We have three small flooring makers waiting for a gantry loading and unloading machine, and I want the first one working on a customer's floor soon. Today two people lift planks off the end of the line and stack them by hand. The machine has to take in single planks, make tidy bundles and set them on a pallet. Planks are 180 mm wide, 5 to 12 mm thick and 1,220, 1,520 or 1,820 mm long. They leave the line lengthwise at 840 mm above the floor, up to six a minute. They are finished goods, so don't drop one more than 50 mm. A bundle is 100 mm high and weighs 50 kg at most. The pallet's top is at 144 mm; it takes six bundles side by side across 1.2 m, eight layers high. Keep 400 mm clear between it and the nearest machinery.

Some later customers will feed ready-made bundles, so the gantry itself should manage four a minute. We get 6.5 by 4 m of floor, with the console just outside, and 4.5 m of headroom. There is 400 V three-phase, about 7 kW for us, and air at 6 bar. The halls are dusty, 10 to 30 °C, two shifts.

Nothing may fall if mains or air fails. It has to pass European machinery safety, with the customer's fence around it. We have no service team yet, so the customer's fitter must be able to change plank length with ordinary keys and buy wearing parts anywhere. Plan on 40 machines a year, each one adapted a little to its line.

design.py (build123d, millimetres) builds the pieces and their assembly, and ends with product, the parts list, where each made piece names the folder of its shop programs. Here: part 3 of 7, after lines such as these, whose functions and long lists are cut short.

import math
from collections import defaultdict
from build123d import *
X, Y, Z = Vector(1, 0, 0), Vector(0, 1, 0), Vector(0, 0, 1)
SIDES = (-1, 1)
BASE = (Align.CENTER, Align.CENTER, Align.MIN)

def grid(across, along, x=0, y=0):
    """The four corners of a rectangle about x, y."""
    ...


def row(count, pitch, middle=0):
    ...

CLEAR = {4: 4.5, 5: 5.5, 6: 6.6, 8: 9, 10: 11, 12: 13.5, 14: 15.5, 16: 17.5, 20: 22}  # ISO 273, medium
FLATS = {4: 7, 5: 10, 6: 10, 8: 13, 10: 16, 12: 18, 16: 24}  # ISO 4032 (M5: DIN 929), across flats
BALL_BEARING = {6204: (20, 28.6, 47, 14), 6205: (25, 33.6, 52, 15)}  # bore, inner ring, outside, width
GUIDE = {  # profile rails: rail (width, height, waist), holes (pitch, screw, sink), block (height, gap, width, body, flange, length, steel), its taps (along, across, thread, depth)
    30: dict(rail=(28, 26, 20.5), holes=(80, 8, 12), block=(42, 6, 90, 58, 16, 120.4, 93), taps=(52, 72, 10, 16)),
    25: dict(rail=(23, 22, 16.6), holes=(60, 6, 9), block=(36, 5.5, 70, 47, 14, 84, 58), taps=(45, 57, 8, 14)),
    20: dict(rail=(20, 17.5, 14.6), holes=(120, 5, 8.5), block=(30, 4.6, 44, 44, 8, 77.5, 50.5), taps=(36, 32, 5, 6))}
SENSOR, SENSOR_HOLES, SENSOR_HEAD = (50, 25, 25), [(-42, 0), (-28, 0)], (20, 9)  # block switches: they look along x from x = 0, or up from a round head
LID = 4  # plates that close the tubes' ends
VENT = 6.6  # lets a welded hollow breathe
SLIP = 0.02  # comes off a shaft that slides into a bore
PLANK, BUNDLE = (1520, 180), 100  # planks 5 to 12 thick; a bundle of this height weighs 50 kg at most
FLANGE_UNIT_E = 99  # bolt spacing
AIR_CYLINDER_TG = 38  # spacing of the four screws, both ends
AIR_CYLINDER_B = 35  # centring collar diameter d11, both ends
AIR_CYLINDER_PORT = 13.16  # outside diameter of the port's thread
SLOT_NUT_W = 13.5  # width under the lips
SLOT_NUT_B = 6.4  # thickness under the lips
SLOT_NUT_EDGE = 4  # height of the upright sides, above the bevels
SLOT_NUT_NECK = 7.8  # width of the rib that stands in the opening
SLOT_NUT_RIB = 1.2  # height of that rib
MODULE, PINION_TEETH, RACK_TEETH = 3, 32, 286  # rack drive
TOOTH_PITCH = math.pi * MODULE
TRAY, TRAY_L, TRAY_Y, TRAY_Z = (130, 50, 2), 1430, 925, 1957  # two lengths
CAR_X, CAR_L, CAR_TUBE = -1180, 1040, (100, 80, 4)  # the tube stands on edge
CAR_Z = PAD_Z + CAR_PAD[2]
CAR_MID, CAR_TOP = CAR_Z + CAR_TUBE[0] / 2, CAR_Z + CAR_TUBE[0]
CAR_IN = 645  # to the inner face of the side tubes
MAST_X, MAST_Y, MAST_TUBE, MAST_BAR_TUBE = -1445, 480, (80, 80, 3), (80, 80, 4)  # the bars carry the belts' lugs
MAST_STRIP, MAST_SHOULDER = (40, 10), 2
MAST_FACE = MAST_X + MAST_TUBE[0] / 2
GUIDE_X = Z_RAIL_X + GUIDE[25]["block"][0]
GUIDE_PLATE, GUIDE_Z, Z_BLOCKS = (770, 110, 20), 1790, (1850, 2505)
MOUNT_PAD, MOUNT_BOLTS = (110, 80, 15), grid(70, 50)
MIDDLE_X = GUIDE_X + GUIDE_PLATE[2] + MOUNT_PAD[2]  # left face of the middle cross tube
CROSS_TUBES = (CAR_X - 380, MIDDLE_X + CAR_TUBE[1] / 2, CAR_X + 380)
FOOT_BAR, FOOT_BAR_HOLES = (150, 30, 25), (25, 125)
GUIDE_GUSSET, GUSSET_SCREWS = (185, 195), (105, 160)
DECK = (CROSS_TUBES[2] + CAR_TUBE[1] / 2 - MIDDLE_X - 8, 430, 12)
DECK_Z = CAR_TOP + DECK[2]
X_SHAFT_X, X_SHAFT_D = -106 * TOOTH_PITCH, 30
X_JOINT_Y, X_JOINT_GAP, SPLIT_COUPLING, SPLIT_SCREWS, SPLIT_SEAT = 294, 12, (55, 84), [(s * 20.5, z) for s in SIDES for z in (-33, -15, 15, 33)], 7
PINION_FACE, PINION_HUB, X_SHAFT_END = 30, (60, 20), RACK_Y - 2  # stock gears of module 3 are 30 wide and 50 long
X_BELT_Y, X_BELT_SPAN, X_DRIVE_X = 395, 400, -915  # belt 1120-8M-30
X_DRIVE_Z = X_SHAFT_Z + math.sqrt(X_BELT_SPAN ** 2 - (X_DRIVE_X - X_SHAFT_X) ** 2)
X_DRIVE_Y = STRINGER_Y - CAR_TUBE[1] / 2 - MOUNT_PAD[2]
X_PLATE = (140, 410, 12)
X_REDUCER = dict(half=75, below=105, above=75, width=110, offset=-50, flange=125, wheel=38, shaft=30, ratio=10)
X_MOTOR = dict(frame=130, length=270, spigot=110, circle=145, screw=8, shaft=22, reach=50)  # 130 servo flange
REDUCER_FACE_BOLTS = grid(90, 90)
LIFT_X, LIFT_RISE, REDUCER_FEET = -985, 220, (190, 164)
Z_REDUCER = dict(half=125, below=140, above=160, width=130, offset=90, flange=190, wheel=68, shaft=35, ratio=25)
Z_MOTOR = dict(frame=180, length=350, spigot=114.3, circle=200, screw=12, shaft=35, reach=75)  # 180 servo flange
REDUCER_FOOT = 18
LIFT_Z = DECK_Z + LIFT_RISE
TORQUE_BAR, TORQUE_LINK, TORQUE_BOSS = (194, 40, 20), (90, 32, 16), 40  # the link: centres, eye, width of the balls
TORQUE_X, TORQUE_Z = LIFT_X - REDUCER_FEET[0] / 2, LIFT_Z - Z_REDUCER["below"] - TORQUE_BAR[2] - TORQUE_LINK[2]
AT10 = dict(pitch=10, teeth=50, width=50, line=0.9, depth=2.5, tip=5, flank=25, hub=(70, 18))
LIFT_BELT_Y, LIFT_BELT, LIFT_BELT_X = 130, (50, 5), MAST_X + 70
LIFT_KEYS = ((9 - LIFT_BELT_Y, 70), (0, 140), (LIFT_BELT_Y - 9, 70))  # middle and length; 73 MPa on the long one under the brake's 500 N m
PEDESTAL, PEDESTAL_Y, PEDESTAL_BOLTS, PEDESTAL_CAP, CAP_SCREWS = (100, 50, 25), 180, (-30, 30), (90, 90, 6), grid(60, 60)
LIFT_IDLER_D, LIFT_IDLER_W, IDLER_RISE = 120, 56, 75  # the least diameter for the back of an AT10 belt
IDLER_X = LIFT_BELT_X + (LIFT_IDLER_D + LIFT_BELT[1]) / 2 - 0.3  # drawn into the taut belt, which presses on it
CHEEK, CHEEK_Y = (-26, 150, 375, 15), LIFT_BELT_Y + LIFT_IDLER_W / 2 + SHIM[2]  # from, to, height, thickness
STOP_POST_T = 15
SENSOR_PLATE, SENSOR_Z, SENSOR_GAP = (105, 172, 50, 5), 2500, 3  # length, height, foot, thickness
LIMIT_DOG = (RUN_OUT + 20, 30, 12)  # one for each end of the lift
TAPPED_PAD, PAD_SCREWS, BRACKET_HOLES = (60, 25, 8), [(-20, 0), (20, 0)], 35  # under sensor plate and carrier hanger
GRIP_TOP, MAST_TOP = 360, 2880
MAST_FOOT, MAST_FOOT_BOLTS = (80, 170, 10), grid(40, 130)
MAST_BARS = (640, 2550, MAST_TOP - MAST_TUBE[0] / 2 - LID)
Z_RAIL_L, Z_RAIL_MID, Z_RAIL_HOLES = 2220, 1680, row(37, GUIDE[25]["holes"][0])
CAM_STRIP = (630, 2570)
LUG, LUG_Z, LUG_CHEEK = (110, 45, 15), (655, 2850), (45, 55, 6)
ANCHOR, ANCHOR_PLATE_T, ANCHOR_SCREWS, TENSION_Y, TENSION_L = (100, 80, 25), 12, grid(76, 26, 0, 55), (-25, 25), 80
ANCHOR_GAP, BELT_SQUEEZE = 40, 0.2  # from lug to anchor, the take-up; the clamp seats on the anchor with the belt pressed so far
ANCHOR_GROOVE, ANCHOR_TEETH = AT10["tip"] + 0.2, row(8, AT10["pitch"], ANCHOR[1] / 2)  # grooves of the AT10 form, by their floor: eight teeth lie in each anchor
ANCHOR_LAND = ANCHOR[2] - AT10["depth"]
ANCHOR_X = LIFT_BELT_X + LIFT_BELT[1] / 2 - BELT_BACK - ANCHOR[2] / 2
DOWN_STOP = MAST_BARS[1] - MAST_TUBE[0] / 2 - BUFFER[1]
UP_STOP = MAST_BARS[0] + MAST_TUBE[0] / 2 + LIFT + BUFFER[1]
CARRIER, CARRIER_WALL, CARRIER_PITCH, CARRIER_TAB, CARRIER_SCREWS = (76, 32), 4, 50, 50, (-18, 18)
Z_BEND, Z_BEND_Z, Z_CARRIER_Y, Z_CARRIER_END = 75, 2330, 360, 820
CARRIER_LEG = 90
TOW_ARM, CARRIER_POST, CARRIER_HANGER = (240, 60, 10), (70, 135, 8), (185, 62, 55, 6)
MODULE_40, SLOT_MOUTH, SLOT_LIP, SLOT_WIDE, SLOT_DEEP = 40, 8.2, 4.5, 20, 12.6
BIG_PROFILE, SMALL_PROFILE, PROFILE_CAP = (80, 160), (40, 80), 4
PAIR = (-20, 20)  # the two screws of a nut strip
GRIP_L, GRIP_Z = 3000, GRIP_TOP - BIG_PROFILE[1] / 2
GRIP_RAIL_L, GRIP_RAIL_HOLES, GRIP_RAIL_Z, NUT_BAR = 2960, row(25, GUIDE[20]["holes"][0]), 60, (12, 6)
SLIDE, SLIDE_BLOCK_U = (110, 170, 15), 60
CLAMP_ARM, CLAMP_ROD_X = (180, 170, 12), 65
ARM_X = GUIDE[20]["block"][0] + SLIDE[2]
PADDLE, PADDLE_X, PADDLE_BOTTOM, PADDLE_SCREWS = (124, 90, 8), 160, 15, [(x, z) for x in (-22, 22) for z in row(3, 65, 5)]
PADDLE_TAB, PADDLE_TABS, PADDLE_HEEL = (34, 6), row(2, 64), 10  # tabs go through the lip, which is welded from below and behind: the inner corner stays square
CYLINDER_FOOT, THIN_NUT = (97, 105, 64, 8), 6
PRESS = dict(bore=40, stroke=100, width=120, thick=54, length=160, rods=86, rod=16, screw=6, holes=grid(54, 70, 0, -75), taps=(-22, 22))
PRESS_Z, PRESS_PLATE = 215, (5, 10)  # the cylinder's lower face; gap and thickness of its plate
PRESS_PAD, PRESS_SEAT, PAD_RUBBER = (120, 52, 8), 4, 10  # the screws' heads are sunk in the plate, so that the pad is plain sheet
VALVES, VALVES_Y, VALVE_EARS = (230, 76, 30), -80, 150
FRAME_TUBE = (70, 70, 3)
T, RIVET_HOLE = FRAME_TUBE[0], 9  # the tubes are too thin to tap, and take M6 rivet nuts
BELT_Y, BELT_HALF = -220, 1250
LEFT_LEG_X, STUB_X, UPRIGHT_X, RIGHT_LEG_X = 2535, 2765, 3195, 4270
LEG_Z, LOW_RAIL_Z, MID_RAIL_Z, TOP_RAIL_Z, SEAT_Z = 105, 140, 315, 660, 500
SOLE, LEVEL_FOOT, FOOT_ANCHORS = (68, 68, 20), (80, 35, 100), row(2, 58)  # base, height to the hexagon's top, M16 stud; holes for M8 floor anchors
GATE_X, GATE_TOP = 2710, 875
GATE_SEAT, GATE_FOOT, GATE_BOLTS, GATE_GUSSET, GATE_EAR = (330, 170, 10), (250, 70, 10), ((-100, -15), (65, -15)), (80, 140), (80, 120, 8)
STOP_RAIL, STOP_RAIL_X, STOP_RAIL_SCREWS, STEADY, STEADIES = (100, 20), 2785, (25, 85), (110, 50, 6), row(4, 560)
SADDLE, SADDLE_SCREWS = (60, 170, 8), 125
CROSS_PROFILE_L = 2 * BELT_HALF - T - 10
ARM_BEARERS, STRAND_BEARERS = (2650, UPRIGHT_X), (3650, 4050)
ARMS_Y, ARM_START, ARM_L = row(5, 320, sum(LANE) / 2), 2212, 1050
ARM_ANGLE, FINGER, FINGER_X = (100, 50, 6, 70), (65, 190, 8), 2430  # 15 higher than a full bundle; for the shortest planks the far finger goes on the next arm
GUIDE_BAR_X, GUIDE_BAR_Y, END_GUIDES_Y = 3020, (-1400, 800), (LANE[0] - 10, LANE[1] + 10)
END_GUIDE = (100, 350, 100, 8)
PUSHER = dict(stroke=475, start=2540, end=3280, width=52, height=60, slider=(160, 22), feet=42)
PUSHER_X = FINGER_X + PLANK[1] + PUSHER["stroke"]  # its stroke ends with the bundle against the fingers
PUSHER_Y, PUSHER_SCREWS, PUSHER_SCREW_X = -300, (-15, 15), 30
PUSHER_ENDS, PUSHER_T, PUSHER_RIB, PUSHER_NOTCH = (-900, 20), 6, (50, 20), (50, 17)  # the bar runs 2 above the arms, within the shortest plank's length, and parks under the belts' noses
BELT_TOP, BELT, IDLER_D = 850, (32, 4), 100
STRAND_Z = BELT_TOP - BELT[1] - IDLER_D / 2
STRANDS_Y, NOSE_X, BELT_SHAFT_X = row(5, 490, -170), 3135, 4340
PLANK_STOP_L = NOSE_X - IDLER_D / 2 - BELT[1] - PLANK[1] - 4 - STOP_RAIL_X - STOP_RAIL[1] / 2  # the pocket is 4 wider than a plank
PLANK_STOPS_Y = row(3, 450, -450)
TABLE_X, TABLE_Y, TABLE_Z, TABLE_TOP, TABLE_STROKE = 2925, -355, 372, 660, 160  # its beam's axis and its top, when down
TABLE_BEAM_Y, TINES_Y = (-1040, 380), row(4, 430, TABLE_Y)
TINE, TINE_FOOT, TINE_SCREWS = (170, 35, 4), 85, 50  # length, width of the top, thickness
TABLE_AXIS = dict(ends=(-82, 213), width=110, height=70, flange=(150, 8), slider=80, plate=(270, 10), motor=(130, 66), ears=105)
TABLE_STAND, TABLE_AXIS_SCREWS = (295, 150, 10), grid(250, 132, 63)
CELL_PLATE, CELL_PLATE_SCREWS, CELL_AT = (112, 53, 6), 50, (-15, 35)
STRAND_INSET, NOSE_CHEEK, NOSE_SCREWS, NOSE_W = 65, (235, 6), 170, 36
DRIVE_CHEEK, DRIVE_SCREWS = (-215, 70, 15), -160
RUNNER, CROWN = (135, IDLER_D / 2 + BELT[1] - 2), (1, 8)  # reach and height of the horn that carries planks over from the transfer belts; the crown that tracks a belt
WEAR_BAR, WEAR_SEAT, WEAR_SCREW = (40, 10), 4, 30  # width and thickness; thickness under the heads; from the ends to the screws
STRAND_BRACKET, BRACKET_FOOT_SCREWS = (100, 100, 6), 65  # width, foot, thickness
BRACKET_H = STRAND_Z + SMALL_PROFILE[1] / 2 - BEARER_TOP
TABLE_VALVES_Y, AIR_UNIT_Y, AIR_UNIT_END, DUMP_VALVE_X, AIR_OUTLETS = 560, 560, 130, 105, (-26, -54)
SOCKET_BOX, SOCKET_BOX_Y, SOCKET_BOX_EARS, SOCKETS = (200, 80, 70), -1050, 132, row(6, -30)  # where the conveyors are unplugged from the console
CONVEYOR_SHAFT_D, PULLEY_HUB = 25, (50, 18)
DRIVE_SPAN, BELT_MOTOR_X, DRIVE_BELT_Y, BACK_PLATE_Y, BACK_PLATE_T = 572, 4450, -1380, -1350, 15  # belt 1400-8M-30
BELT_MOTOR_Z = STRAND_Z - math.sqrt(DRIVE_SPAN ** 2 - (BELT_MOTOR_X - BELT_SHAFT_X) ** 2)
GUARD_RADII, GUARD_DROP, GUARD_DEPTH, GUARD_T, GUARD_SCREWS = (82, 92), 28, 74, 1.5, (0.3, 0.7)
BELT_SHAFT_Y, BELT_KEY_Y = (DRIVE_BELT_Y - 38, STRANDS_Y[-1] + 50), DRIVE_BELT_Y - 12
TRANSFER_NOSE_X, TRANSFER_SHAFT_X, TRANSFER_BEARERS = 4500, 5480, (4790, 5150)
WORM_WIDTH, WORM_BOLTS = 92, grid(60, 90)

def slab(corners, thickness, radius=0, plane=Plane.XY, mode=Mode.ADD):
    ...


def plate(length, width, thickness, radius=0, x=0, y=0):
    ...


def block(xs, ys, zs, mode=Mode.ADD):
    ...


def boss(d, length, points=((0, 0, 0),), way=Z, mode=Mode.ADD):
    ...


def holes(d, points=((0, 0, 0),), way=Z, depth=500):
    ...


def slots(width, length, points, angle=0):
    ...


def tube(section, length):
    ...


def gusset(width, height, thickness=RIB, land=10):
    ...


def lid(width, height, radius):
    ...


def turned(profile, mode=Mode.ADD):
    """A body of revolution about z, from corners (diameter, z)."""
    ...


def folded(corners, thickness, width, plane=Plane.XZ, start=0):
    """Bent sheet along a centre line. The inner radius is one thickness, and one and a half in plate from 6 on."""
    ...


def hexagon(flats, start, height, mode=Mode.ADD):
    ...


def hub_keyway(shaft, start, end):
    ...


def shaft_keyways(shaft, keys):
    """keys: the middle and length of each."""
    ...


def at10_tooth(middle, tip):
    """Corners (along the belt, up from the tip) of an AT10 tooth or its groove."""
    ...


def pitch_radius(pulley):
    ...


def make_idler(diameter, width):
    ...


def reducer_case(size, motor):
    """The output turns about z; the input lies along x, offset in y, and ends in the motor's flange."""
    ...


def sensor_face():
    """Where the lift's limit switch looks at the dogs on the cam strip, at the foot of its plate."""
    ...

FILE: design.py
def make_deck():
    with BuildPart() as deck:
        plate(*DECK, 4, MIDDLE_X + DECK[0] / 2 - LIFT_X)
        holes(CLEAR[10], [(x, s * (PEDESTAL_Y + PEDESTAL[2] / 2)) for x in PEDESTAL_BOLTS for s in SIDES])
    return deck.part


def make_guide_plate():
    along, across = GUIDE[25]["taps"][:2]
    with BuildPart() as guide:
        plate(*GUIDE_PLATE, 4, GUIDE_PLATE[0] / 2)
        holes(CLEAR[8], [p for z in Z_BLOCKS for p in grid(along, across, z - GUIDE_Z)])
        holes(CLEAR[10], [(CAR_MID - GUIDE_Z + z, y) for y, z in MOUNT_BOLTS])
        for side in SIDES:
            holes(8, [(z - GUIDE_Z, side * GUIDE_PLATE[1] / 2, GUIDE_PLATE[2] / 2) for z in edge_screws()], -side * Y, 20)
    return guide.part


def edge_screws():
    """Heights of the tapped holes in the guide plates' edges."""
    return sorted(CAR_MID + s * (CAR_TUBE[0] / 2 + z) for z in GUSSET_SCREWS for s in SIDES)


def make_guide_gusset():
    with BuildPart() as rib:
        gusset(*GUIDE_GUSSET, land=30)
        holes(CLEAR[8], [(GUIDE_PLATE[2] / 2 + 3, z) for z in GUSSET_SCREWS])
        holes(CLEAR[10], [(MIDDLE_X - GUIDE_X + x + 3, FOOT_BAR[1] / 2) for x in FOOT_BAR_HOLES])
        holes(36, [(75, 70)])
    return rib.part


def make_stop_post():
    height, reach = DOWN_STOP - UP_STOP, GUIDE_X + GUIDE_PLATE[2] - MAST_X
    with BuildPart() as post:
        slab([(-25, 0), (25, 0), (reach + 4, 150), (reach + 4, height), (-25, height)], STOP_POST_T, 5)
        slots(44, 330, [(32, 340)], 90)
        holes(CLEAR[8], [(reach - GUIDE_PLATE[2] / 2, z - UP_STOP) for z in edge_screws()[:3]])
        holes(8, [(0, 0, STOP_POST_T / 2)], Y, 30)
        holes(8, [(0, height, STOP_POST_T / 2)], -Y, 30)
    return post.part


def make_sensor_plate():
    length, height, foot, thickness = SENSOR_PLATE
    with BuildPart() as bracket:
        folded([(-foot, thickness / 2), (-thickness / 2, thickness / 2), (-thickness / 2, height)], thickness, length, Plane.YZ, -length - 6)
        holes(CLEAR[6], [(CROSS_TUBES[0] - sensor_face().X + x, -BRACKET_HOLES) for x, _ in PAD_SCREWS])
        holes(5, [(x, 0, SENSOR_Z - sensor_face().Z) for x, _ in SENSOR_HOLES], -Y)
    return bracket.part


def make_travel_shaft(ends, keys):
    with BuildPart() as shaft:
        boss(X_SHAFT_D - 2 * SLIP, ends[1] - ends[0], [(0, 0, ends[0])])
        shaft_keyways(X_SHAFT_D, keys)
    return shaft.part


def make_cross_shaft():
    return make_travel_shaft((-X_SHAFT_END, X_JOINT_Y - X_JOINT_GAP / 2), cross_shaft_keys()[:1])


def make_pulley_shaft():
    return make_travel_shaft((X_JOINT_Y + X_JOINT_GAP / 2, X_SHAFT_END), cross_shaft_keys()[1:])


def make_coupling_half(side):
    """The half toward +y has the screws' seats, the other their threads."""
    diameter, length = SPLIT_COUPLING
    with BuildPart() as half:
        Cylinder(diameter / 2, length)
        holes(X_SHAFT_D - 2 * SLIP, [(0, 0, -length / 2)])
        block((-diameter, diameter), (side * 0.5, -side * diameter), (-length, length), Mode.SUBTRACT)
        holes(CLEAR[6] if side > 0 else 6, [(x, 0, z) for x, z in SPLIT_SCREWS], side * Y)
        if side > 0:
            holes(11, [(x, SPLIT_SEAT, z) for x, z in SPLIT_SCREWS], Y)
    return half.part


def cross_shaft_keys():
    pinion = X_SHAFT_END - (PINION_FACE + PINION_HUB[1]) / 2
    return [(middle, 40) for middle in (-pinion, X_BELT_Y - 17, pinion)]


def make_pinion():
    pitch = MODULE * PINION_TEETH / 2
    base = pitch * math.cos(math.radians(20))

    def flank(radius):
        involute = lambda r: math.sqrt((r / base) ** 2 - 1) - math.acos(base / r)
        return (TOOTH_PITCH / 2 - 0.1) / (2 * pitch) + involute(pitch) - involute(max(radius, base))

    def point(radius, angle):
        return radius * math.cos(angle), radius * math.sin(angle)

    radii = [base + (pitch + MODULE - base) * k / 5 for k in range(6)]
    root, step = pitch - 1.25 * MODULE, math.tau / PINION_TEETH
    with BuildPart() as pinion:
        with BuildSketch():
            with BuildLine():
                for middle in (k * step for k in range(PINION_TEETH)):
                    rising, falling = ([point(r, middle + s * flank(r)) for r in radii] for s in SIDES)
                    Line(point(root, middle - flank(root)), rising[0])
                    Spline(*rising)
                    Line(rising[-1], falling[-1])
                    Spline(*falling)
                    Polyline(falling[0], point(root, middle + flank(root)), point(root, middle + step - flank(root)))
            make_face()
        extrude(amount=PINION_FACE)
        boss(*PINION_HUB, [(0, 0, PINION_FACE)])
        holes(X_SHAFT_D)
        hub_keyway(X_SHAFT_D, 0, PINION_FACE + PINION_HUB[1])
        holes(8, [(0, 0, PINION_FACE + PINION_HUB[1] / 2)], X)
    return pinion.part


def make_travel_drive_plate():
    with BuildPart() as mount:
        plate(*X_PLATE, 10, 0, 80 - X_PLATE[1] / 2)
        holes(56)
        holes(CLEAR[8], REDUCER_FACE_BOLTS)
        slots(CLEAR[10] + 1, 22, [(x, y + CAR_MID - X_DRIVE_Z) for x, y in MOUNT_BOLTS], 90)  # to tension the belt
    return mount.part


def make_travel_reducer_case():
    with BuildPart() as case:
        reducer_case(X_REDUCER, X_MOTOR)
        holes(8, [(x, y, X_REDUCER["width"] / 2) for x, y in REDUCER_FACE_BOLTS], -Z, 16)
    return case.part


def make_travel_reducer_output():
    width, shaft = X_REDUCER["width"], X_REDUCER["shaft"]
    pulley = width / 2 + X_DRIVE_Y - X_BELT_Y
    with BuildPart() as output:
        boss(2 * X_REDUCER["wheel"], 40, [(0, 0, -20)])
        boss(shaft + 15, width / 2 + pulley - 18, [(0, 0, -width / 2)])
        boss(shaft, pulley + 38)
        shaft_keyways(shaft, [(pulley + 17, 40)])
    return output.part


def make_lift_reducer_case():
    half, below, width = Z_REDUCER["half"], Z_REDUCER["below"], Z_REDUCER["width"]
    with BuildPart() as case:
        reducer_case(Z_REDUCER, Z_MOTOR)
        block((8 - half, half - 8), (-below, REDUCER_FOOT - below), (-TORQUE_BAR[0] / 2, TORQUE_BAR[0] / 2))
        holes(CLEAR[12], [(x, -below, z) for x, z in grid(*REDUCER_FEET)], Y, REDUCER_FOOT)
        for side in SIDES:
            with BuildSketch(Plane.XY.offset(side * width / 2)):  # the cast pocket round the bearing cover, with its ribs
                with Locations((0, 22)):
                    RectangleRounded(2 * half - 30, 245, 12)
                Circle(100, mode=Mode.SUBTRACT)
                for angle in (45, 135):
                    Rectangle(400, 10, rotation=angle, mode=Mode.SUBTRACT)
            extrude(amount=-side * 10, mode=Mode.SUBTRACT)
        with Locations(*[(0, Z_REDUCER["above"], z) for z in row(6, 18)]):
            Box(2 * half - 50, 20, 9, mode=Mode.SUBTRACT)  # cooling fins
    return case.part


def make_lift_reducer_output():
    length, shaft = 2 * LIFT_BELT_Y - AT10["width"] - 6 - 2 * AT10["hub"][1], Z_REDUCER["shaft"]
    with BuildPart() as output:
        boss(2 * Z_REDUCER["wheel"], 40, [(0, 0, -20)])
        boss(shaft + 15, length, [(0, 0, -length / 2)])
        holes(shaft, [(0, 0, -length / 2)])
        hub_keyway(shaft, -length / 2, length / 2)
    return output.part


def make_torque_bar():
    with BuildPart() as bar:
        plate(*TORQUE_BAR)
        holes(12, [(x, 0) for x in row(3, REDUCER_FEET[1] / 2)])
    return bar.part


def make_torque_link():
    centres, eye, width = TORQUE_LINK
    with BuildPart() as link:
        boss(eye, width - 4, [(0, 0, 2), (centres, 0, 2)])
        boss(21, width, [(0, 0, 0), (centres, 0, 0)])  # the balls
        boss(11, centres, [(0, 0, width / 2)], X)
        boss(15, 34, [(eye / 2 + 4, 0, width / 2)], X)
        holes(12.2, [(0, 0), (centres, 0)])
    return link.part


def make_torque_boss():
    height = TORQUE_Z - DECK_Z
    with BuildPart() as post:
        plate(TORQUE_BOSS, TORQUE_BOSS, height)
        holes(12, [(0, 0, height)], -Z, 24)
    return post.part


def make_lift_shaft():
    bore, _, _, width = BALL_BEARING[6205]
    end, shaft = PEDESTAL_Y + PEDESTAL[2], Z_REDUCER["shaft"]
    half = [(0, end), (bore - 2, end), (bore + 0.01, end - 1), (bore + 0.01, end - width), (31, end - width), (31, PEDESTAL_Y - 4), (shaft, PEDESTAL_Y - 6)]  # k5 seat
    with BuildPart() as spindle:
        turned(half + [(d, -z) for d, z in reversed(half)])
        shaft_keyways(shaft, LIFT_KEYS)
    return spindle.part


def make_pedestal():
    width, above, thickness = PEDESTAL
    _, _, outside, ring = BALL_BEARING[6205]
    with BuildPart() as pedestal:
        slab([(-width / 2, DECK_Z - LIFT_Z), (width / 2, DECK_Z - LIFT_Z), (width / 2, above), (-width / 2, above)], thickness)
        holes(outside - 6)
        turned([(0, thickness - ring), (outside, thickness - ring), (outside, thickness - 0.5), (outside + 1, thickness), (0, thickness)], Mode.SUBTRACT)  # H7 seat
        holes(8, CAP_SCREWS)
        holes(10, [(x, DECK_Z - LIFT_Z, thickness / 2) for x in PEDESTAL_BOLTS], Y, 30)
    return pedestal.part


def make_pedestal_cap():
    with BuildPart() as cap:
        plate(*PEDESTAL_CAP, 6)
        holes(36)
        holes(CLEAR[8], CAP_SCREWS)
    return cap.part


def make_idler_cheek():
    left, right, height, thickness = CHEEK
    with BuildPart() as cheek:
        slab([(left, 0), (right, 0), (right, height - 60), (left + 70, height), (left, height)], thickness, 5)
        holes(CLEAR[10], [(x, FOOT_BAR[1] / 2) for x in FOOT_BAR_HOLES])
        holes(CLEAR[10], [(IDLER_X - MIDDLE_X, LIFT_Z - DECK_Z + s * IDLER_RISE) for s in SIDES])
    return cheek.part


def make_idler_axle():
    seat, shoulder = BALL_BEARING[6204][0] - SLIP, LIFT_BELT_Y - LIFT_IDLER_W / 2
    half = [(0, CHEEK_Y), (seat - 1, CHEEK_Y), (seat, CHEEK_Y - 0.5), (seat, shoulder), (25, shoulder)]
    with BuildPart() as axle:
        turned(half + [(d, -z) for d, z in reversed(half)])
        for side in SIDES:
            holes(10, [(0, 0, side * CHEEK_Y)], -side * Z, 25)
    return axle.part


def make_lift_idler():
    return make_idler(LIFT_IDLER_D, LIFT_IDLER_W)


# ---------------------------------------------------------------- Mast
def make_mast_upright():
    with BuildPart() as upright:
        tube(MAST_TUBE, MAST_TOP - LID - GRIP_TOP - MAST_FOOT[2])
    return upright.part


def make_mast_bar():
    with BuildPart() as bar:
        tube(MAST_BAR_TUBE, 2 * MAST_Y - MAST_TUBE[0])
        holes(VENT, [(0, 0, MAST_Y - MAST_TUBE[0] / 2)], -Y)
    return bar.part


def make_mast_strut():
    with BuildPart() as strut:
        tube(MAST_TUBE, MAST_BARS[2] - MAST_BARS[1] - MAST_TUBE[0])
        holes(VENT, [(0, 0, 30)], Y)
    return strut.part


def make_mast_lid():
    with BuildPart() as cover:
        lid(*MAST_TUBE[:2], 2 * MAST_TUBE[2])
    return cover.part


def make_mast_foot():
    with BuildPart() as foot:
        plate(*MAST_FOOT, 5)
        holes(CLEAR[8], MAST_FOOT_BOLTS)
        holes(20)
    return foot.part


def make_mast_rail_strip():
    with BuildPart() as strip:
        plate(Z_RAIL_L, *MAST_STRIP)
        block((-Z_RAIL_L / 2, Z_RAIL_L / 2), (-MAST_STRIP[0] / 2, -GUIDE[25]["rail"][0] / 2), (0, MAST_STRIP[1] + MAST_SHOULDER))
        holes(6, [(x, 0) for x in Z_RAIL_HOLES])
    return strip.part


def make_cam_strip():
    with BuildPart() as strip:
        plate(CAM_STRIP[1] - CAM_STRIP[0], *MAST_STRIP)
    return strip.part


def make_limit_dog():
    with BuildPart() as dog:
        plate(*LIMIT_DOG)
    return dog.part


def make_anchor_lug():
    with BuildPart() as lug:
        plate(*LUG, 0, 0, LUG[1] / 2)
        holes(CLEAR[12], [(y, ANCHOR_X - MAST_FACE) for y in TENSION_Y])
    return lug.part


def make_lug_cheek():
    with BuildPart() as cheek:
        plate(*LUG_CHEEK, 0, LUG_CHEEK[0] / 2)
    return cheek.part


def make_belt_anchor():
    width = LIFT_BELT[0]
    with BuildPart() as anchor:
        plate(*ANCHOR[:2], ANCHOR_LAND, 0, 0, ANCHOR[1] / 2)
        block((-width / 2, width / 2), (0, ANCHOR[1]), (0, ANCHOR[2]))
        for middle in ANCHOR_TEETH:
            slab([(y, ANCHOR_LAND + z) for y, z in at10_tooth(middle, ANCHOR_GROOVE)], width, plane=Plane.YZ.offset(-width / 2), mode=Mode.SUBTRACT)
        holes(8, ANCHOR_SCREWS)
        holes(12, [(x, 0, ANCHOR[2] / 2) for x in TENSION_Y], Y, 36)
    return anchor.part


def make_belt_clamp():
    width = LIFT_BELT[0]
    with BuildPart() as clamp:
        plate(*ANCHOR[:2], ANCHOR_PLATE_T, 0, 0, ANCHOR[1] / 2)
        block((-width / 2 - 0.5, width / 2 + 0.5), (0, ANCHOR[1]), (0, LIFT_BELT[1] - BELT_SQUEEZE), Mode.SUBTRACT)
        holes(CLEAR[8], ANCHOR_SCREWS)
    return clamp.part


def belt_bight():
    """Idler's centre, the radii of the belt's middle on idler and pulley, and the normal of the strand between them."""
    centre, idler = Vector(IDLER_X - LIFT_X, IDLER_RISE), (LIFT_IDLER_D + LIFT_BELT[1]) / 2
    pulley = pitch_radius(AT10) - AT10["line"] + LIFT_BELT[1] / 2
    angle = math.atan2(centre.Y, centre.X) - math.acos((idler + pulley) / centre.length)
    return centre, idler, pulley, Vector(math.cos(angle), math.sin(angle))


# Each lift belt is one open length from anchor to anchor. It is drawn in two parts so that it can move:
# the run that rises with the mast, and the bight round idlers and pulley that stays with the carriage
def make_lift_belt_run():
    width, thickness = LIFT_BELT
    ends, root = (LUG_Z[0] + LUG[2] + ANCHOR_GAP, LUG_Z[1] - ANCHOR_GAP), AT10["depth"] - thickness / 2
    with BuildPart() as belt:
        block((root, thickness / 2), (-width / 2, width / 2), ends)
        block((-thickness / 2, root), (-width / 2, width / 2), (ends[0] + ANCHOR[1] + 2, ends[1] - ANCHOR[1] - 2))  # the teeth are drawn only in the anchors
        for middle in [end - side * y for side, end in zip(SIDES, ends) for y in ANCHOR_TEETH]:
            slab([(x - thickness / 2, z) for z, x in at10_tooth(middle, AT10["tip"])], width, plane=Plane.XZ.offset(-width / 2))
    return belt.part


def make_lift_belt_bight():
    width, thickness = LIFT_BELT
    centre, idler, pulley, normal = belt_bight()
    run = LIFT_BELT_X - LIFT_X
    with BuildPart() as belt:
        with BuildSketch():
            with BuildLine():
                for face in (-thickness / 2, thickness / 2):
                    leave, meet = centre - normal * (idler - face), normal * (pulley + face)
                    for side in SIDES:
                        TangentArc((run + face, side * IDLER_RISE), (leave.X, side * leave.Y), tangent=(0, -side))
                        Line((leave.X, side * leave.Y), (meet.X, side * meet.Y))
                    ThreePointArc((meet.X, meet.Y), (pulley + face, 0), (meet.X, -meet.Y))
                for side in SIDES:
                    Line((run - thickness / 2, side * IDLER_RISE), (run + thickness / 2, side * IDLER_RISE))
            make_face()
        extrude(amount=width / 2, both=True)
        block((run - thickness / 2, run + thickness / 2), (-IDLER_RISE, IDLER_RISE), (-width / 2, width / 2))  # shared with the run
    return belt.part


# ---------------------------------------------------------------- Cable carriers
# Each carrier is one chain of links, drawn in two parts like the belts: its straight run and its rolling bend
def carrier_tab(start, z):
    block((start, start + CARRIER_TAB), (-CARRIER[0] / 2, CARRIER[0] / 2), (z, z + CARRIER_WALL))
    holes(CLEAR[6], [(start + CARRIER_TAB / 2, y, z) for y in CARRIER_SCREWS], depth=CARRIER_WALL)


def make_carrier_run(radius, length):
    """The origin is the bend's centre; the run lies below it toward +x and ends in its fixing tab."""
    (width, height), wall = CARRIER, CARRIER_WALL
    low = -radius - height / 2
    with BuildPart() as run:
        block((0, length), (-width / 2, width / 2), (low, low + height))
        boss(-2 * low, width, [(0, -width / 2, 0)], Y)
        block((low, length), (-width, width), (low + height, -low), Mode.SUBTRACT)
        block((low, length), (wall - width / 2, width / 2 - wall), (low + wall, low + height - wall), Mode.SUBTRACT)
        block((low, 0), (wall - width / 2, width / 2 - wall), (low, low + height), Mode.SUBTRACT)
        with Locations(*[(x, 0, -radius) for x in range(CARRIER_PITCH, int(length) - 30, CARRIER_PITCH)]):
            Box(CARRIER_PITCH / 2, width - 2 * wall, height, mode=Mode.SUBTRACT)  # between the links' cross bars
        carrier_tab(length, low)
    return run.part

def make_carrier_bend(radius):
    (width, height), wall = CARRIER, CARRIER_WALL
    with BuildPart() as bend:
        for inset, mode in ((0, Mode.ADD), (wall, Mode.SUBTRACT)):
            with BuildSketch(Plane.XZ):
                with Locations((radius * 2, 0)):
                    SlotCenterToCenter(4 * radius, 2 * radius + height - 2 * inset)
                    SlotCenterToCenter(4 * radius, 2 * radius - height + 2 * inset, mode=Mode.SUBTRACT)
            extrude(amount=width / 2 - inset, both=True, mode=mode)
        block((CARRIER_LEG, 6 * radius), (-width, width), (-2 * radius, 2 * radius), Mode.SUBTRACT)
        block((-2 * radius, CARRIER_LEG), (-width, width), (-2 * radius, height / 2 - radius + 0.3), Mode.SUBTRACT)
        count = round(math.pi * radius / CARRIER_PITCH)
        with Locations(*[Rot(Y=-180 * k / count) * Pos(0, 0, radius) for k in range(count - 1)]):
            Box(CARRIER_PITCH / 2, width - 2 * wall, height + 6, mode=Mode.SUBTRACT)
        carrier_tab(CARRIER_LEG, radius + height / 2 - wall)
    return bend.part


def make_tow_arm():
    with BuildPart() as arm:
        plate(*TOW_ARM, 0, TOW_ARM[0] / 2)
        holes(6, [(TRAY_Y - CAR_IN - CAR_TUBE[1] + y, 0) for y in CARRIER_SCREWS])
    return arm.part


def make_carrier_post():
    with BuildPart() as post:
        plate(*CARRIER_POST, 0, 0, CARRIER_POST[1] / 2)
        holes(6, [(x, Z_CARRIER_END - CARRIER_TAB / 2 - MAST_BARS[0] - MAST_TUBE[0] / 2) for x in CARRIER_SCREWS])
    return post.part


def make_carrier_hanger():
    length, height, foot, thickness = CARRIER_HANGER
    with BuildPart() as hanger:
        folded([(-foot, -thickness / 2), (-thickness / 2, -thickness / 2), (-thickness / 2, -height)], thickness, length, Plane.YZ, -35)
        holes(CLEAR[6], [(x, -BRACKET_HOLES) for x, _ in PAD_SCREWS], -Z)
        holes(6, [(MAST_X - CROSS_TUBES[0] + x, 0, Z_BEND_Z - CARRIER_LEG - CARRIER_TAB / 2 - CAR_Z + TAPPED_PAD[2]) for x in CARRIER_SCREWS], -Y)
    return hanger.part


# ---------------------------------------------------------------- Aluminium profile
def profile_outline(size):
    """The section's corners, with a T-slot every 40 on each face."""
    taper = SLOT_WIDE / 2 - SLOT_DEEP + 7
    half = [(SLOT_MOUTH / 2, 0), (SLOT_MOUTH / 2, SLOT_LIP), (SLOT_WIDE / 2, SLOT_LIP), (SLOT_WIDE / 2, 7), (taper, SLOT_DEEP)]
    slot, corners = [(-u, deep) for u, deep in half] + half[::-1], []
    for quarter in range(4):
        length, reach = size[quarter % 2], size[1 - quarter % 2] / 2
        face = [(2 - length / 2, 0), *[(middle + u, deep) for middle in row(length // MODULE_40, MODULE_40) for u, deep in slot], (length / 2 - 2, 0)]
        corners += [((turn := complex(u, deep - reach) * 1j ** quarter).real, turn.imag) for u, deep in face]
    return corners


def profile_hollow(size):
    return (size[0] - 30, size[1] - 30) if min(size) > MODULE_40 else (size[0] - 6, size[1] - 65)


def make_profile(size, length):
    with BuildPart() as bar:
        slab(profile_outline(size), length)
        slab(grid(*profile_hollow(size)), length, mode=Mode.SUBTRACT)
    return bar.part


def make_profile_cap(size):
    with BuildPart() as cap:
        plate(*size, PROFILE_CAP, 3)
        slab(grid(*[v + 0.04 for v in profile_hollow(size)]), -10)
        slab(grid(*[v - 5 for v in profile_hollow(size)]), -10, mode=Mode.SUBTRACT)
    return cap.part


def make_nut_strip():
    half = [(SLOT_NUT_NECK / 2, SLOT_NUT_RIB), (SLOT_NUT_NECK / 2, 0), (SLOT_NUT_W / 2, 0), (SLOT_NUT_W / 2, -SLOT_NUT_EDGE), (SLOT_NUT_W / 2 - 2, -SLOT_NUT_B)]
    with BuildPart() as strip:
        slab(half + [(-y, z) for y, z in reversed(half)], 64, plane=Plane.YZ.offset(-32))
        holes(8, [(x, 0, -SLOT_NUT_B) for x in PAIR])
    return strip.part


# ---------------------------------------------------------------- Pneumatic units
def make_guided_body(size):
    """Its back lies on y = 0 and its front face on z = 0."""
    width, thick, length = size["width"], size["thick"], size["length"]
    with BuildPart() as body:
        slab(grid(width, thick, 0, thick / 2), -length, 3)
        holes(size["bore"], [(0, thick / 2, -12)], -Z, length - 24)
        holes(size["bore"] / 2 + 0.2, [(0, thick / 2, 0)], -Z, 13)
        holes(size["rod"] + 0.1, [(s * size["rods"] / 2, thick / 2, 0) for s in SIDES], -Z)
        holes(CLEAR[size["screw"]], [(x, 0, z) for x, z in size["holes"]], Y)
        boss(14, 18, [(0, thick, -14), (0, thick, 14 - length)], Y)  # flow controls for 8 tube
        for side in SIDES:
            block((side * size["rods"] / 2 - 3, side * size["rods"] / 2 + 3), (thick, thick + 5), (-length / 2 + side * 22 - 12, -length / 2 + side * 22 + 12))  # reed switches
    return body.part


def make_guided_slide(size):
    """Drawn fully out."""
    width, thick, length, stroke = size["width"], size["thick"], size["length"], size["stroke"]
    out = PRESS_PLATE[0] + stroke
    with BuildPart() as slide:
        slab(grid(width - 4, thick - 6, 0, thick / 2), PRESS_PLATE[1], 3, Plane.XY.offset(out))
        boss(size["rod"], length + 3, [(s * size["rods"] / 2, thick / 2, out) for s in SIDES], -Z)
        boss(size["bore"] / 2, out + 13, [(0, thick / 2, out)], -Z)
        boss(size["bore"] - 0.2, length - 24.2 - stroke, [(0, thick / 2, -12.1)], -Z)  # piston
        holes(size["screw"], [(x, thick / 2, out) for x in size["taps"]])
    return slide.part


def make_flow_control():
    with BuildPart() as elbow:
        boss(AIR_CYLINDER_PORT, 8, way=-Z)
        hexagon(17, 0, 6)
        boss(15, 24)
        boss(9, 34)
        boss(14, 26, [(0, 0, 15)], X)
        holes(8, [(26, 0, 15)], -X, 14)
    return elbow.part


def make_valve_terminal():
    length, width, height = VALVES
    with BuildPart() as terminal:
        plate(2 * VALVE_EARS + 64, 30, 6, 3)
        plate(length, width, height, 3)
        with Locations(*[(x, 0, height) for x in row(4, 34, -35)]):
            Box(28, width, 45, align=BASE)
        block((45, length / 2), (-width / 2, width / 2), (height, height + 50))  # input module
        boss(14, 16, [(x, -width / 2, height / 2) for x in row(8, 22)], -Y)
        boss(22, 22, [(80, 0, height + 50)])
        holes(CLEAR[8], [(s * VALVE_EARS + x, 0) for s in SIDES for x in PAIR], depth=6)
    return terminal.part


def make_air_unit():
    with BuildPart() as unit:
        plate(70, 40, 6, 3)
        block((-35, 35), (-26, -20), (-20, 6))
        block((-80, AIR_UNIT_END), (-86, -26), (-70, -10))
        block((DUMP_VALVE_X - 20, DUMP_VALVE_X + 20), (-80, -32), (-10, 30))  # the dump valve's two coils
        boss(16, 14, [(DUMP_VALVE_X, -56, 30)])  # their keyed plug
        boss(24, 45, [(DUMP_VALVE_X, -56, -70)], -Z)  # silencer
        boss(46, 110, [(0, -56, -70)], -Z)  # filter bowl
        boss(38, 50, [(0, -56, -10)])  # regulator knob
        boss(42, 22, [(0, -86, -40)], -Y)  # gauge
        boss(21, 40, [(-80, -56, -40)], -X)  # G1/2 inlet plug for the shop's air
        boss(20, 16, [(AIR_UNIT_END, -56, z) for z in AIR_OUTLETS], X)  # push-in outlets
        holes(CLEAR[8], [(x, 0) for x in PAIR])
    return unit.part


def make_pusher_cylinder():
    width, height = PUSHER["width"], PUSHER["height"]
    with BuildPart() as barrel:
        block((PUSHER["start"], PUSHER["end"]), (-width / 2, width / 2), (0, height))
        for x in ARM_BEARERS:
            plate(36, 2 * PUSHER["feet"] + 24, 6, 3, x)
        holes(32, [(PUSHER["start"] + 30, 0, height / 2)], X, PUSHER["end"] - PUSHER["start"] - 60)
        block((pusher_slider()[0] - PUSHER["stroke"], pusher_slider()[1]), (-4, 4), (height / 2, height), Mode.SUBTRACT)
        holes(CLEAR[8], [(x, s * PUSHER["feet"]) for x in ARM_BEARERS for s in SIDES])
        boss(14, 18, [(PUSHER["end"], y, height / 2) for y in (-12, 12)], X)
    return barrel.part


def pusher_slider():
    return PUSHER_X, PUSHER_X + PUSHER["slider"][0]


def make_pusher_slider():
    height, top = PUSHER["height"], PUSHER["height"] + PUSHER["slider"][1]
    with BuildPart() as slider:
        block(pusher_slider(), (-PUSHER["width"] / 2, PUSHER["width"] / 2), (height + 0.2, top))
        block(pusher_slider(), (-3.9, 3.9), (height / 2, top))
        boss(31.8, PUSHER["slider"][0], [(pusher_slider()[0], 0, height / 2)], X)
        holes(8, [(PUSHER_X + PUSHER_SCREW_X, y, top) for y in PUSHER_SCREWS], -Z, 18)
    return slider.part


# ---------------------------------------------------------------- Gripper
def make_gripper_beam():
    return make_profile(BIG_PROFILE, GRIP_L)


def make_nut_bar():
    with BuildPart() as bar:
        plate(GRIP_RAIL_L, *NUT_BAR)
        holes(5, [(x, 0) for x in GRIP_RAIL_HOLES])
    return bar.part


def make_clamp_slide():
    with BuildPart() as slide:
        plate(*SLIDE, 3, SLIDE[0] / 2 - 6)
        holes(CLEAR[5], slide_screws())
    return slide.part


def slide_screws():
    return [p for side in SIDES for p in grid(*GUIDE[20]["taps"][:2], SLIDE_BLOCK_U, side * GRIP_RAIL_Z)]


def make_clamp_arm():
    with BuildPart() as arm:
        plate(*CLAMP_ARM, 0, ARM_X + CLAMP_ARM[0] / 2)
        holes(CLEAR[12], [(CLAMP_ROD_X, 0)])
        holes(26, [(CLAMP_ROD_X + 3, s * 52) for s in SIDES])
        holes(8, [(PADDLE_X + x, z) for x, z in PADDLE_SCREWS])
        holes(PRESS["screw"], [(PADDLE_X + x, PRESS_Z - GRIP_Z - z) for x, z in PRESS["holes"]])
    return arm.part


def make_paddle():
    """The origin is on its inner face, which looks to +y."""
    (width, _, thickness), (tab, deep) = PADDLE, PADDLE_TAB
    low = PADDLE_BOTTOM + thickness - GRIP_Z
    tabs = [corner for x in PADDLE_TABS for corner in ((x - tab / 2, low), (x - tab / 2, low - deep), (x + tab / 2, low - deep), (x + tab / 2, low))]
    with BuildPart() as paddle:
        slab([(-width / 2, 95), (-width / 2, low), *tabs, (width / 2, low), (width / 2, 95)], thickness, plane=Plane.XZ)
        holes(CLEAR[8], [(x, 0, z) for x, z in PADDLE_SCREWS], -Y)
    return paddle.part


def make_paddle_lip():
    width, lip, thickness = PADDLE
    with BuildPart() as shelf:
        plate(width, lip + thickness + PADDLE_HEEL, thickness, 4, 0, (lip - thickness - PADDLE_HEEL) / 2)
        for x in PADDLE_TABS:
            slab(grid(PADDLE_TAB[0] + 0.4, thickness + 0.4, x, -thickness / 2), thickness, mode=Mode.SUBTRACT)
    return shelf.part


def make_cylinder_foot():
    reach, foot, width, thickness = CYLINDER_FOOT
    with BuildPart() as bracket:
        folded([(thickness / 2, reach), (thickness / 2, thickness / 2), (thickness - foot, thickness / 2)], thickness, width, start=-width / 2)
        holes(AIR_CYLINDER_B + 0.5, [(0, 0, CLAMP_ROD_X)], X)
        holes(CLEAR[6], [(0, y, z) for y, z in grid(AIR_CYLINDER_TG, AIR_CYLINDER_TG, 0, CLAMP_ROD_X)], X)
        holes(CLEAR[8], grid(2 * PAIR[1], MODULE_40, -60), depth=thickness)
    return bracket.part


def make_press_plate():
    with BuildPart() as shoe:
        plate(*PRESS_PAD, 6, 0, PRESS_PAD[1] / 2 + 1)
        holes(CLEAR[6], [(x, PRESS["thick"] / 2) for x in PRESS["taps"]])
        holes(12, [(x, PRESS["thick"] / 2, PRESS_SEAT) for x in PRESS["taps"]])
    return shoe.part


def make_press_pad():
    with BuildPart() as pad:
        plate(*PRESS_PAD[:2], PAD_RUBBER, 0, 0, PRESS_PAD[1] / 2 + 1)
    return pad.part


# ---------------------------------------------------------------- Belt conveyor
def make_frame_tube(length, nuts=(), way=X):
    """nuts: holes (x, y, z) for rivet nuts, in the wall that way points to."""
    with BuildPart() as member:
        tube(FRAME_TUBE, length)
        if nuts:
            holes(RIVET_HOLE, nuts, way)
    return member.part


def make_short_leg():
    return make_frame_tube(SEAT_Z - LEG_Z)


def make_long_leg():
    return make_frame_tube(TOP_RAIL_Z + T / 2 - LID - LEG_Z)


def make_side_rail():
    return make_frame_tube(RIGHT_LEG_X - LEFT_LEG_X - T)


def make_top_rail():
    return make_frame_tube(RIGHT_LEG_X - UPRIGHT_X - T)


def make_frame_upright():
    return make_frame_tube(TOP_RAIL_Z - LID - MID_RAIL_Z)


def make_gate_stub():
    return make_frame_tube(SEAT_Z - MID_RAIL_Z - T / 2)


def make_frame_cross_tube():
    return make_frame_tube(2 * BELT_HALF - T)


def make_frame_lid():
    with BuildPart() as cover:
        lid(T, T, 2 * FRAME_TUBE[2])
    return cover.part


def make_leg_sole():
    with BuildPart() as sole:
        plate(*SOLE, 5)
        holes(16)
    return sole.part


def make_levelling_foot():
    base, height, stud = LEVEL_FOOT
    with BuildPart() as foot:
        turned([(0, 0), (base, 0), (base, 7), (base - 14, 16), (30, height - 11), (16, height - 9), (16, height + stud - 0.6), (14.8, height + stud), (0, height + stud)])
        hexagon(FLATS[16], height - 10, 10)
        holes(CLEAR[8], [(0, y) for y in FOOT_ANCHORS])
    return foot.part


def make_saddle():
    with BuildPart() as saddle:
        plate(*SADDLE, 0, 0, SADDLE[1] / 2)
        holes(CLEAR[8], [(0, SADDLE_SCREWS + y) for y in PAIR])
    return saddle.part


def make_gate_seat():
    """The origin lies under the gate's post; y points into the frame."""
    with BuildPart() as seat:
        plate(*GATE_SEAT, 4, LEFT_LEG_X - T / 2 + GATE_SEAT[0] / 2 - GATE_X, (GATE_SEAT[1] - T) / 2)
        holes(10, GATE_BOLTS)
        holes(CLEAR[8], [(ARM_BEARERS[0] - GATE_X, SADDLE_SCREWS - T / 2 + y) for y in PAIR])
    return seat.part


def make_gate_foot():
    with BuildPart() as foot:
        plate(*GATE_FOOT, 4, -5)
        holes(CLEAR[10], GATE_BOLTS)
    return foot.part


def make_gate_post():
    return make_frame_tube(GATE_TOP - LID - SEAT_Z - GATE_SEAT[2] - GATE_FOOT[2])


def make_gate_gusset():
    with BuildPart() as rib:
        gusset(*GATE_GUSSET, 8)
    return rib.part


def make_gate_ear():
    with BuildPart() as ear:
        plate(*GATE_EAR, 0, GATE_EAR[0] / 2, GATE_EAR[1] / 2 + LID)
        holes(CLEAR[10], [(STOP_RAIL_X - GATE_X - T / 2, z) for z in STOP_RAIL_SCREWS])
    return ear.part


def stop_rail_half():
    return BELT_HALF + T / 2 - 2 * FRAME_TUBE[2] - GATE_EAR[2]


def make_stop_rail():
    """y runs down from its top edge."""
    half = stop_rail_half()
    with BuildPart() as rail:
        plate(2 * half, *STOP_RAIL, 0, 0, STOP_RAIL[0] / 2)
        holes(6, [(x, 0, STOP_RAIL[1] / 2) for x in STEADIES], Y, 18)
        holes(CLEAR[8], [(y - BELT_Y, z) for y in PLANK_STOPS_Y for z in STOP_RAIL_SCREWS])
        for side in SIDES:
            holes(10, [(side * half, z, STOP_RAIL[1] / 2) for z in STOP_RAIL_SCREWS], -side * X, 28)
    return rail.part


def make_plank_stop():
    with BuildPart() as stop:
        plate(PLANK_STOP_L, *STOP_RAIL, 0, PLANK_STOP_L / 2, STOP_RAIL[0] / 2)
        holes(8, [(0, z, STOP_RAIL[1] / 2) for z in STOP_RAIL_SCREWS], X, 20)
    return stop.part


def make_rail_steady():
    with BuildPart() as steady:
        plate(*STEADY, 5, STEADY[0] / 2 - 25)
        holes(CLEAR[6], [(STOP_RAIL_X - GATE_X, 0)])
    return steady.part


def make_cross_profile():
    return make_profile(SMALL_PROFILE, CROSS_PROFILE_L)


def make_stacking_arm():
    return make_profile(SMALL_PROFILE, ARM_L)


def make_guide_bar():
    return make_profile(SMALL_PROFILE, GUIDE_BAR_Y[1] - GUIDE_BAR_Y[0])


def angle_section(width, height, wall, length):
    slab([(0, 0), (width, 0), (width, wall), (wall, wall), (wall, height), (0, height)], length, plane=Plane.XY.offset(-length / 2))


def make_arm_angle():
    with BuildPart() as bracket:
        angle_section(*ARM_ANGLE)
        holes(CLEAR[8], [(BRACKET_FOOT_SCREWS + x, 0, 0) for x in PAIR], Y)
        holes(CLEAR[8], [(0, MODULE_40 / 2, z) for z in PAIR], X)
    return bracket.part


def make_stop_finger():
    width, height, thickness = FINGER
    with BuildPart() as finger:
        slab([(-width, 0), (0, 0), (0, height), (-15, height), (-width, height - 70)], thickness, 4)
        holes(CLEAR[8], [(x - width / 2, 55) for x in PAIR])
    return finger.part


def make_end_guide():
    """The origin is under its working face; the foot points to -y."""
    width, height, foot, thickness = END_GUIDE
    with BuildPart() as guide:
        folded([(-foot, thickness / 2), (-thickness / 2, thickness / 2), (-thickness / 2, height - 70), (-thickness / 2 - 25, height)], thickness, width, Plane.YZ, -width / 2)
        holes(CLEAR[8], grid(MODULE_40, 2 * PAIR[1], 0, -BRACKET_FOOT_SCREWS), depth=thickness)
    return guide.part


def make_pusher_bar():
    (near, far), (wide, deep) = [y - PUSHER_Y for y in PUSHER_ENDS], PUSHER_NOTCH
    with BuildPart() as bar:
        block((0, PUSHER_T), (near, far), (0, BUNDLE))
        for y in STRANDS_Y:
            slab(grid(wide, 2 * deep, y - PUSHER_Y, BUNDLE), PUSHER_T, 4, Plane.YZ, Mode.SUBTRACT)
    return bar.part


def make_pusher_rib():
    (near, far), (middle, end) = [y - PUSHER_Y for y in PUSHER_ENDS], PUSHER_RIB
    with BuildPart() as rib:
        slab([(PUSHER_T + x, y) for x, y in ((0, near), (end, near), (middle, -60), (middle, 60), (end, far), (0, far))], PUSHER_T)
        holes(CLEAR[8], [(PUSHER_SCREW_X, y) for y in PUSHER_SCREWS])
    return rib.part


def make_table_stand():
    with BuildPart() as post:
        plate(*TABLE_STAND, 4, sum(TABLE_AXIS["ends"]) / 2)
        holes(6, TABLE_AXIS_SCREWS)
    return post.part


def make_table_axis():
    """It lies along x on z = 0, with its motor toward -x; the origin is under the slider's lowest place."""
    ends, width, height, (flange, foot), (length, frame) = (TABLE_AXIS[size] for size in ("ends", "width", "height", "flange", "motor"))
    way = (-TABLE_AXIS["slider"] / 2, TABLE_AXIS["slider"] / 2 + TABLE_STROKE)
    with BuildPart() as body:
        block(ends, (-width / 2, width / 2), (0, height))
        block(ends, (-flange / 2, flange / 2), (0, foot))
        slab(grid(frame, frame, 0, height / 2), -length, 8, Plane.YZ.offset(ends[0]))
        boss(20, 25, [(ends[0] - length + 30, -frame / 2, height / 2)], -Y)  # keyed plug
        block(way, (-35, 35), (12, height - 12), Mode.SUBTRACT)
        block(way, (-20, 20), (12, height), Mode.SUBTRACT)
        holes(CLEAR[6], TABLE_AXIS_SCREWS)
    return body.part


def table_slider_top():
    return TABLE_X - SMALL_PROFILE[0] / 2 - STUB_X - T / 2 - TABLE_STAND[2]


def make_table_slider():
    height, half, (wide, thickness), top = TABLE_AXIS["height"], TABLE_AXIS["slider"] / 2, TABLE_AXIS["plate"], table_slider_top()
    with BuildPart() as slider:
        block((-half, half), (-34.95, 34.95), (12.05, height - 12.05))  # on the guide and the ball nut
        block((-half, half), (-19, 19), (height / 2, top))
        block((-half, half), (-50, 50), (height + 1, top))
        block((-half, half), (-wide / 2, wide / 2), (top - thickness, top))
        holes(CLEAR[8], [p for s in SIDES for p in grid(MODULE_40, 2 * PAIR[1], 0, s * TABLE_AXIS["ears"])])
    return slider.part


def make_table_beam():
    return make_profile(SMALL_PROFILE, TABLE_BEAM_Y[1] - TABLE_BEAM_Y[0])


def make_table_tine():
    """It stands on the beam, and its top reaches out toward the belts' noses."""
    (length, top, thickness), height, half = TINE, TABLE_TOP - TABLE_Z - SMALL_PROFILE[1] / 2, SMALL_PROFILE[0] / 2
    with BuildPart() as tine:
        folded([(TINE_FOOT, thickness / 2), (0, thickness / 2), (0, height - thickness / 2), (-top, height - thickness / 2)], thickness, length, Plane.YZ, -half)
        slab([(half, 0), (length - half, 0), (length - half, height - 30), (half, height - 70)], 2 * TINE_FOOT, plane=Plane.XZ.offset(-TINE_FOOT), mode=Mode.SUBTRACT)
        holes(CLEAR[8], [(0, TINE_SCREWS + y) for y in PAIR])
    return tine.part


def make_cell_plate():
    (length, height, thickness), (x, face) = CELL_PLATE, CELL_AT
    with BuildPart() as holder:
        plate(length, height, thickness, 4, x - 15 + length / 2, face - height / 2)
        holes(CLEAR[8], [(CELL_PLATE_SCREWS + u, MODULE_40 / 2) for u in PAIR])
        holes(5, [(x, face + y) for y, _ in SENSOR_HOLES])
    return holder.part


def make_socket_box():
    length, height, depth = SOCKET_BOX
    with BuildPart() as box:
        plate(length, height, depth, 6)
        plate(2 * SOCKET_BOX_EARS + 64, 30, 6, 3)
        boss(24, 40, [(x, -height / 2, 20) for x in SOCKETS], -Y)  # keyed plugs
        boss(18, 16, [(x, -height / 2, depth - 18) for x in SOCKETS], -Y)  # glands
        holes(CLEAR[8], [(s * SOCKET_BOX_EARS + x, 0) for s in SIDES for x in PAIR])
    return box.part


def make_strand_rail():
    return make_profile(SMALL_PROFILE, BELT_SHAFT_X - NOSE_X - 2 * STRAND_INSET)


def make_transfer_rail():
    return make_profile(SMALL_PROFILE, TRANSFER_SHAFT_X - TRANSFER_NOSE_X - 2 * STRAND_INSET)


def make_wear_bar(length):
    with BuildPart() as strip:
        plate(length, *WEAR_BAR, 0, length / 2)
        holes(CLEAR[8], [(WEAR_SCREW, 0)])
        slots(CLEAR[8], CLEAR[8] + 6, [(length - WEAR_SCREW, 0)])
        holes(20, [(x, 0, WEAR_SEAT) for x in (WEAR_SCREW, length - WEAR_SCREW)])
    return strip.part


def make_wear_strip():
    return make_wear_bar(BELT_SHAFT_X - NOSE_X - 2 * STRAND_INSET)


def make_transfer_wear_strip():
    return make_wear_bar(TRANSFER_SHAFT_X - TRANSFER_NOSE_X - 2 * STRAND_INSET)


def make_nose_cheek():
    length, thickness = NOSE_CHEEK
    with BuildPart() as cheek:
        plate(length, SMALL_PROFILE[1], thickness, 0, length / 2)
        boss(SMALL_PROFILE[1], thickness)
        holes(CLEAR[8], [(0, 0), *grid(2 * PAIR[1], MODULE_40, NOSE_SCREWS)])
    return cheek.part


def make_nose_axle():
    seat, length = BALL_BEARING[6204][0] - SLIP, SMALL_PROFILE[0]
    with BuildPart() as axle:
        turned([(8, 0), (seat - 1, 0), (seat, 0.5), (seat, length - 0.5), (seat - 1, length), (8, length)])
    return axle.part


def make_nose_pulley():
    return make_idler(IDLER_D, NOSE_W)


def make_drive_pulley():
    hub, half, bore = PULLEY_HUB[0], NOSE_W / 2, CONVEYOR_SHAFT_D
    top, rim = half + PULLEY_HUB[1], [(IDLER_D, half - CROWN[1]), (IDLER_D - CROWN[0], half - 1), (IDLER_D - CROWN[0] - 2, half)]
    with BuildPart() as pulley:
        turned([(bore, 0.5 - half), (bore + 1, -half), *[(d, -z) for d, z in reversed(rim)], *rim, (hub, half), (hub, top - 1), (hub - 2, top), (bore + 1, top), (bore, top - 0.5)])
        holes(8, [(0, 0, half + PULLEY_HUB[1] / 2)], X)
    return pulley.part


def drive_cheek():
    start, end, thickness = DRIVE_CHEEK
    plate(end - start, SMALL_PROFILE[1], thickness, 10, (start + end) / 2)
    holes(CONVEYOR_SHAFT_D + 5)
    holes(CLEAR[8], grid(2 * PAIR[1], MODULE_40, DRIVE_SCREWS))


def make_bearing_cheek():
    with BuildPart() as cheek:
        drive_cheek()
        holes(14, [(s * FLANGE_UNIT_E / 2, 0) for s in SIDES])
    return cheek.part


def make_runner_cheek():
    (reach, top), edge = RUNNER, SMALL_PROFILE[1] / 2
    with BuildPart() as cheek:
        slab([(-60, edge - 15), (50, 15), (reach, edge - 4), (reach, top - 6), (reach - 20, top), (0, top), (-40, edge)], DRIVE_CHEEK[2])
        drive_cheek()
        holes(14, [(s * FLANGE_UNIT_E / 2, 0) for s in SIDES])
    return cheek.part


def make_motor_cheek():
    with BuildPart() as cheek:
        drive_cheek()
        holes(8, [(y, x) for x, y in WORM_BOLTS])
    return cheek.part


def make_strand_bracket():
    """The origin is under the face that meets the rail; the foot points to -y."""
    width, foot, thickness = STRAND_BRACKET
    with BuildPart() as bracket:
        folded([(-foot, thickness / 2), (-thickness / 2, thickness / 2), (-thickness / 2, BRACKET_H)], thickness, width, Plane.YZ, -width / 2)
        holes(CLEAR[8], [(0, y - BRACKET_FOOT_SCREWS) for y in PAIR])
        holes(CLEAR[8], [(x, 0, z) for x, z in grid(2 * PAIR[1], MODULE_40, 0, BRACKET_H - SMALL_PROFILE[1] / 2)], -Y)
    return bracket.part


def make_conveyor_shaft(ends, keys):
    """Along z between the ends."""
    with BuildPart() as shaft:
        boss(CONVEYOR_SHAFT_D, ends[1] - ends[0], [(0, 0, ends[0])])
        shaft_keyways(CONVEYOR_SHAFT_D, keys)
    return shaft.part


def make_belt_shaft():
    return make_conveyor_shaft(BELT_SHAFT_Y, [(BELT_KEY_Y, 40)])


def make_belt_motor_case():
    with BuildPart() as case:
        slab(grid(130, 130), -130, 20)
        motor_body(Plane.XY.offset(-130).rotated((180, 0, 0)).location, 146, 230)
        holes(CONVEYOR_SHAFT_D + 0.2, way=-Z, depth=110)
        holes(72, [(0, 0, -40)], -Z, 32)
        holes(8, [(x, y, 0) for x, y in REDUCER_FACE_BOLTS], -Z, 16)
    return case.part


def motor_body(place, diameter, length):
    """A ribbed three-phase motor along the z of place, with fan cowl and terminal box."""
    with BuildSketch(Plane(place)) as ribs:
        Circle(diameter / 2)
        with PolarLocations(diameter / 2, 24):
            Rectangle(16, 8, mode=Mode.SUBTRACT)
    extrude(ribs.sketch, amount=0.7 * length)
    with Locations(place * Pos(0, 0, 0.7 * length)):
        Cylinder(diameter / 2, 0.3 * length, align=BASE)
    with Locations(place * Pos(0, diameter / 2, 0.35 * length)):
        Box(76, 70, 76)


def make_belt_motor_output():
    pulley = BACK_PLATE_Y + BACK_PLATE_T - DRIVE_BELT_Y
    with BuildPart() as output:
        boss(CONVEYOR_SHAFT_D, pulley + 138, [(0, 0, -100)])
        boss(70, 30, [(0, 0, -41)], -Z)
        shaft_keyways(CONVEYOR_SHAFT_D, [(pulley + 12, 40)])
    return output.part


def guard_outline(inset=0):
    """Hull of the guard's two rounds; the origin is on the motor's axis."""
    with BuildSketch() as outline:
        with BuildLine():
            (top, a), (_, b) = guard_tangents(inset)
            Line(*a)
            Line(*b)
            up = top.normalized()
            ThreePointArc(a[0], top + up * (GUARD_RADII[0] - inset), b[0])
            ThreePointArc(a[1], -up * (GUARD_RADII[1] - inset), b[1])
        make_face()
    return outline.sketch


def guard_tangents(inset):
    top = Vector(BELT_SHAFT_X - BELT_MOTOR_X, STRAND_Z - GUARD_DROP - BELT_MOTOR_Z)
    turn = math.degrees(math.acos((GUARD_RADII[1] - GUARD_RADII[0]) / top.length))
    normals = [top.normalized().rotate(Axis.Z, s * turn) for s in SIDES]
    return [(top, (top + n * (GUARD_RADII[0] - inset), n * (GUARD_RADII[1] - inset))) for n in normals]


def guard_screws():
    return [((BELT_SHAFT_X - BELT_MOTOR_X) * f, (STRAND_Z - BELT_MOTOR_Z) * f) for f in GUARD_SCREWS]


def make_drive_back_plate():
    shaft = (BELT_SHAFT_X - BELT_MOTOR_X, STRAND_Z - BELT_MOTOR_Z)
    with BuildPart() as back:
        extrude(guard_outline(), amount=BACK_PLATE_T, dir=Z)
        block((RIGHT_LEG_X + T / 2 - BELT_MOTOR_X, 0), (LOW_RAIL_Z + 10 - BELT_MOTOR_Z, MID_RAIL_Z + 28 - BELT_MOTOR_Z), (0, BACK_PLATE_T))
        holes(CONVEYOR_SHAFT_D + 15, [shaft, (0, 0)])
        holes(14, [(shaft[0] + s * FLANGE_UNIT_E / 2, shaft[1]) for s in SIDES])
        slots(CLEAR[8] + 2, 21, REDUCER_FACE_BOLTS, 90)  # to tension the belt
        holes(CLEAR[6], guard_screws())
    return back.part
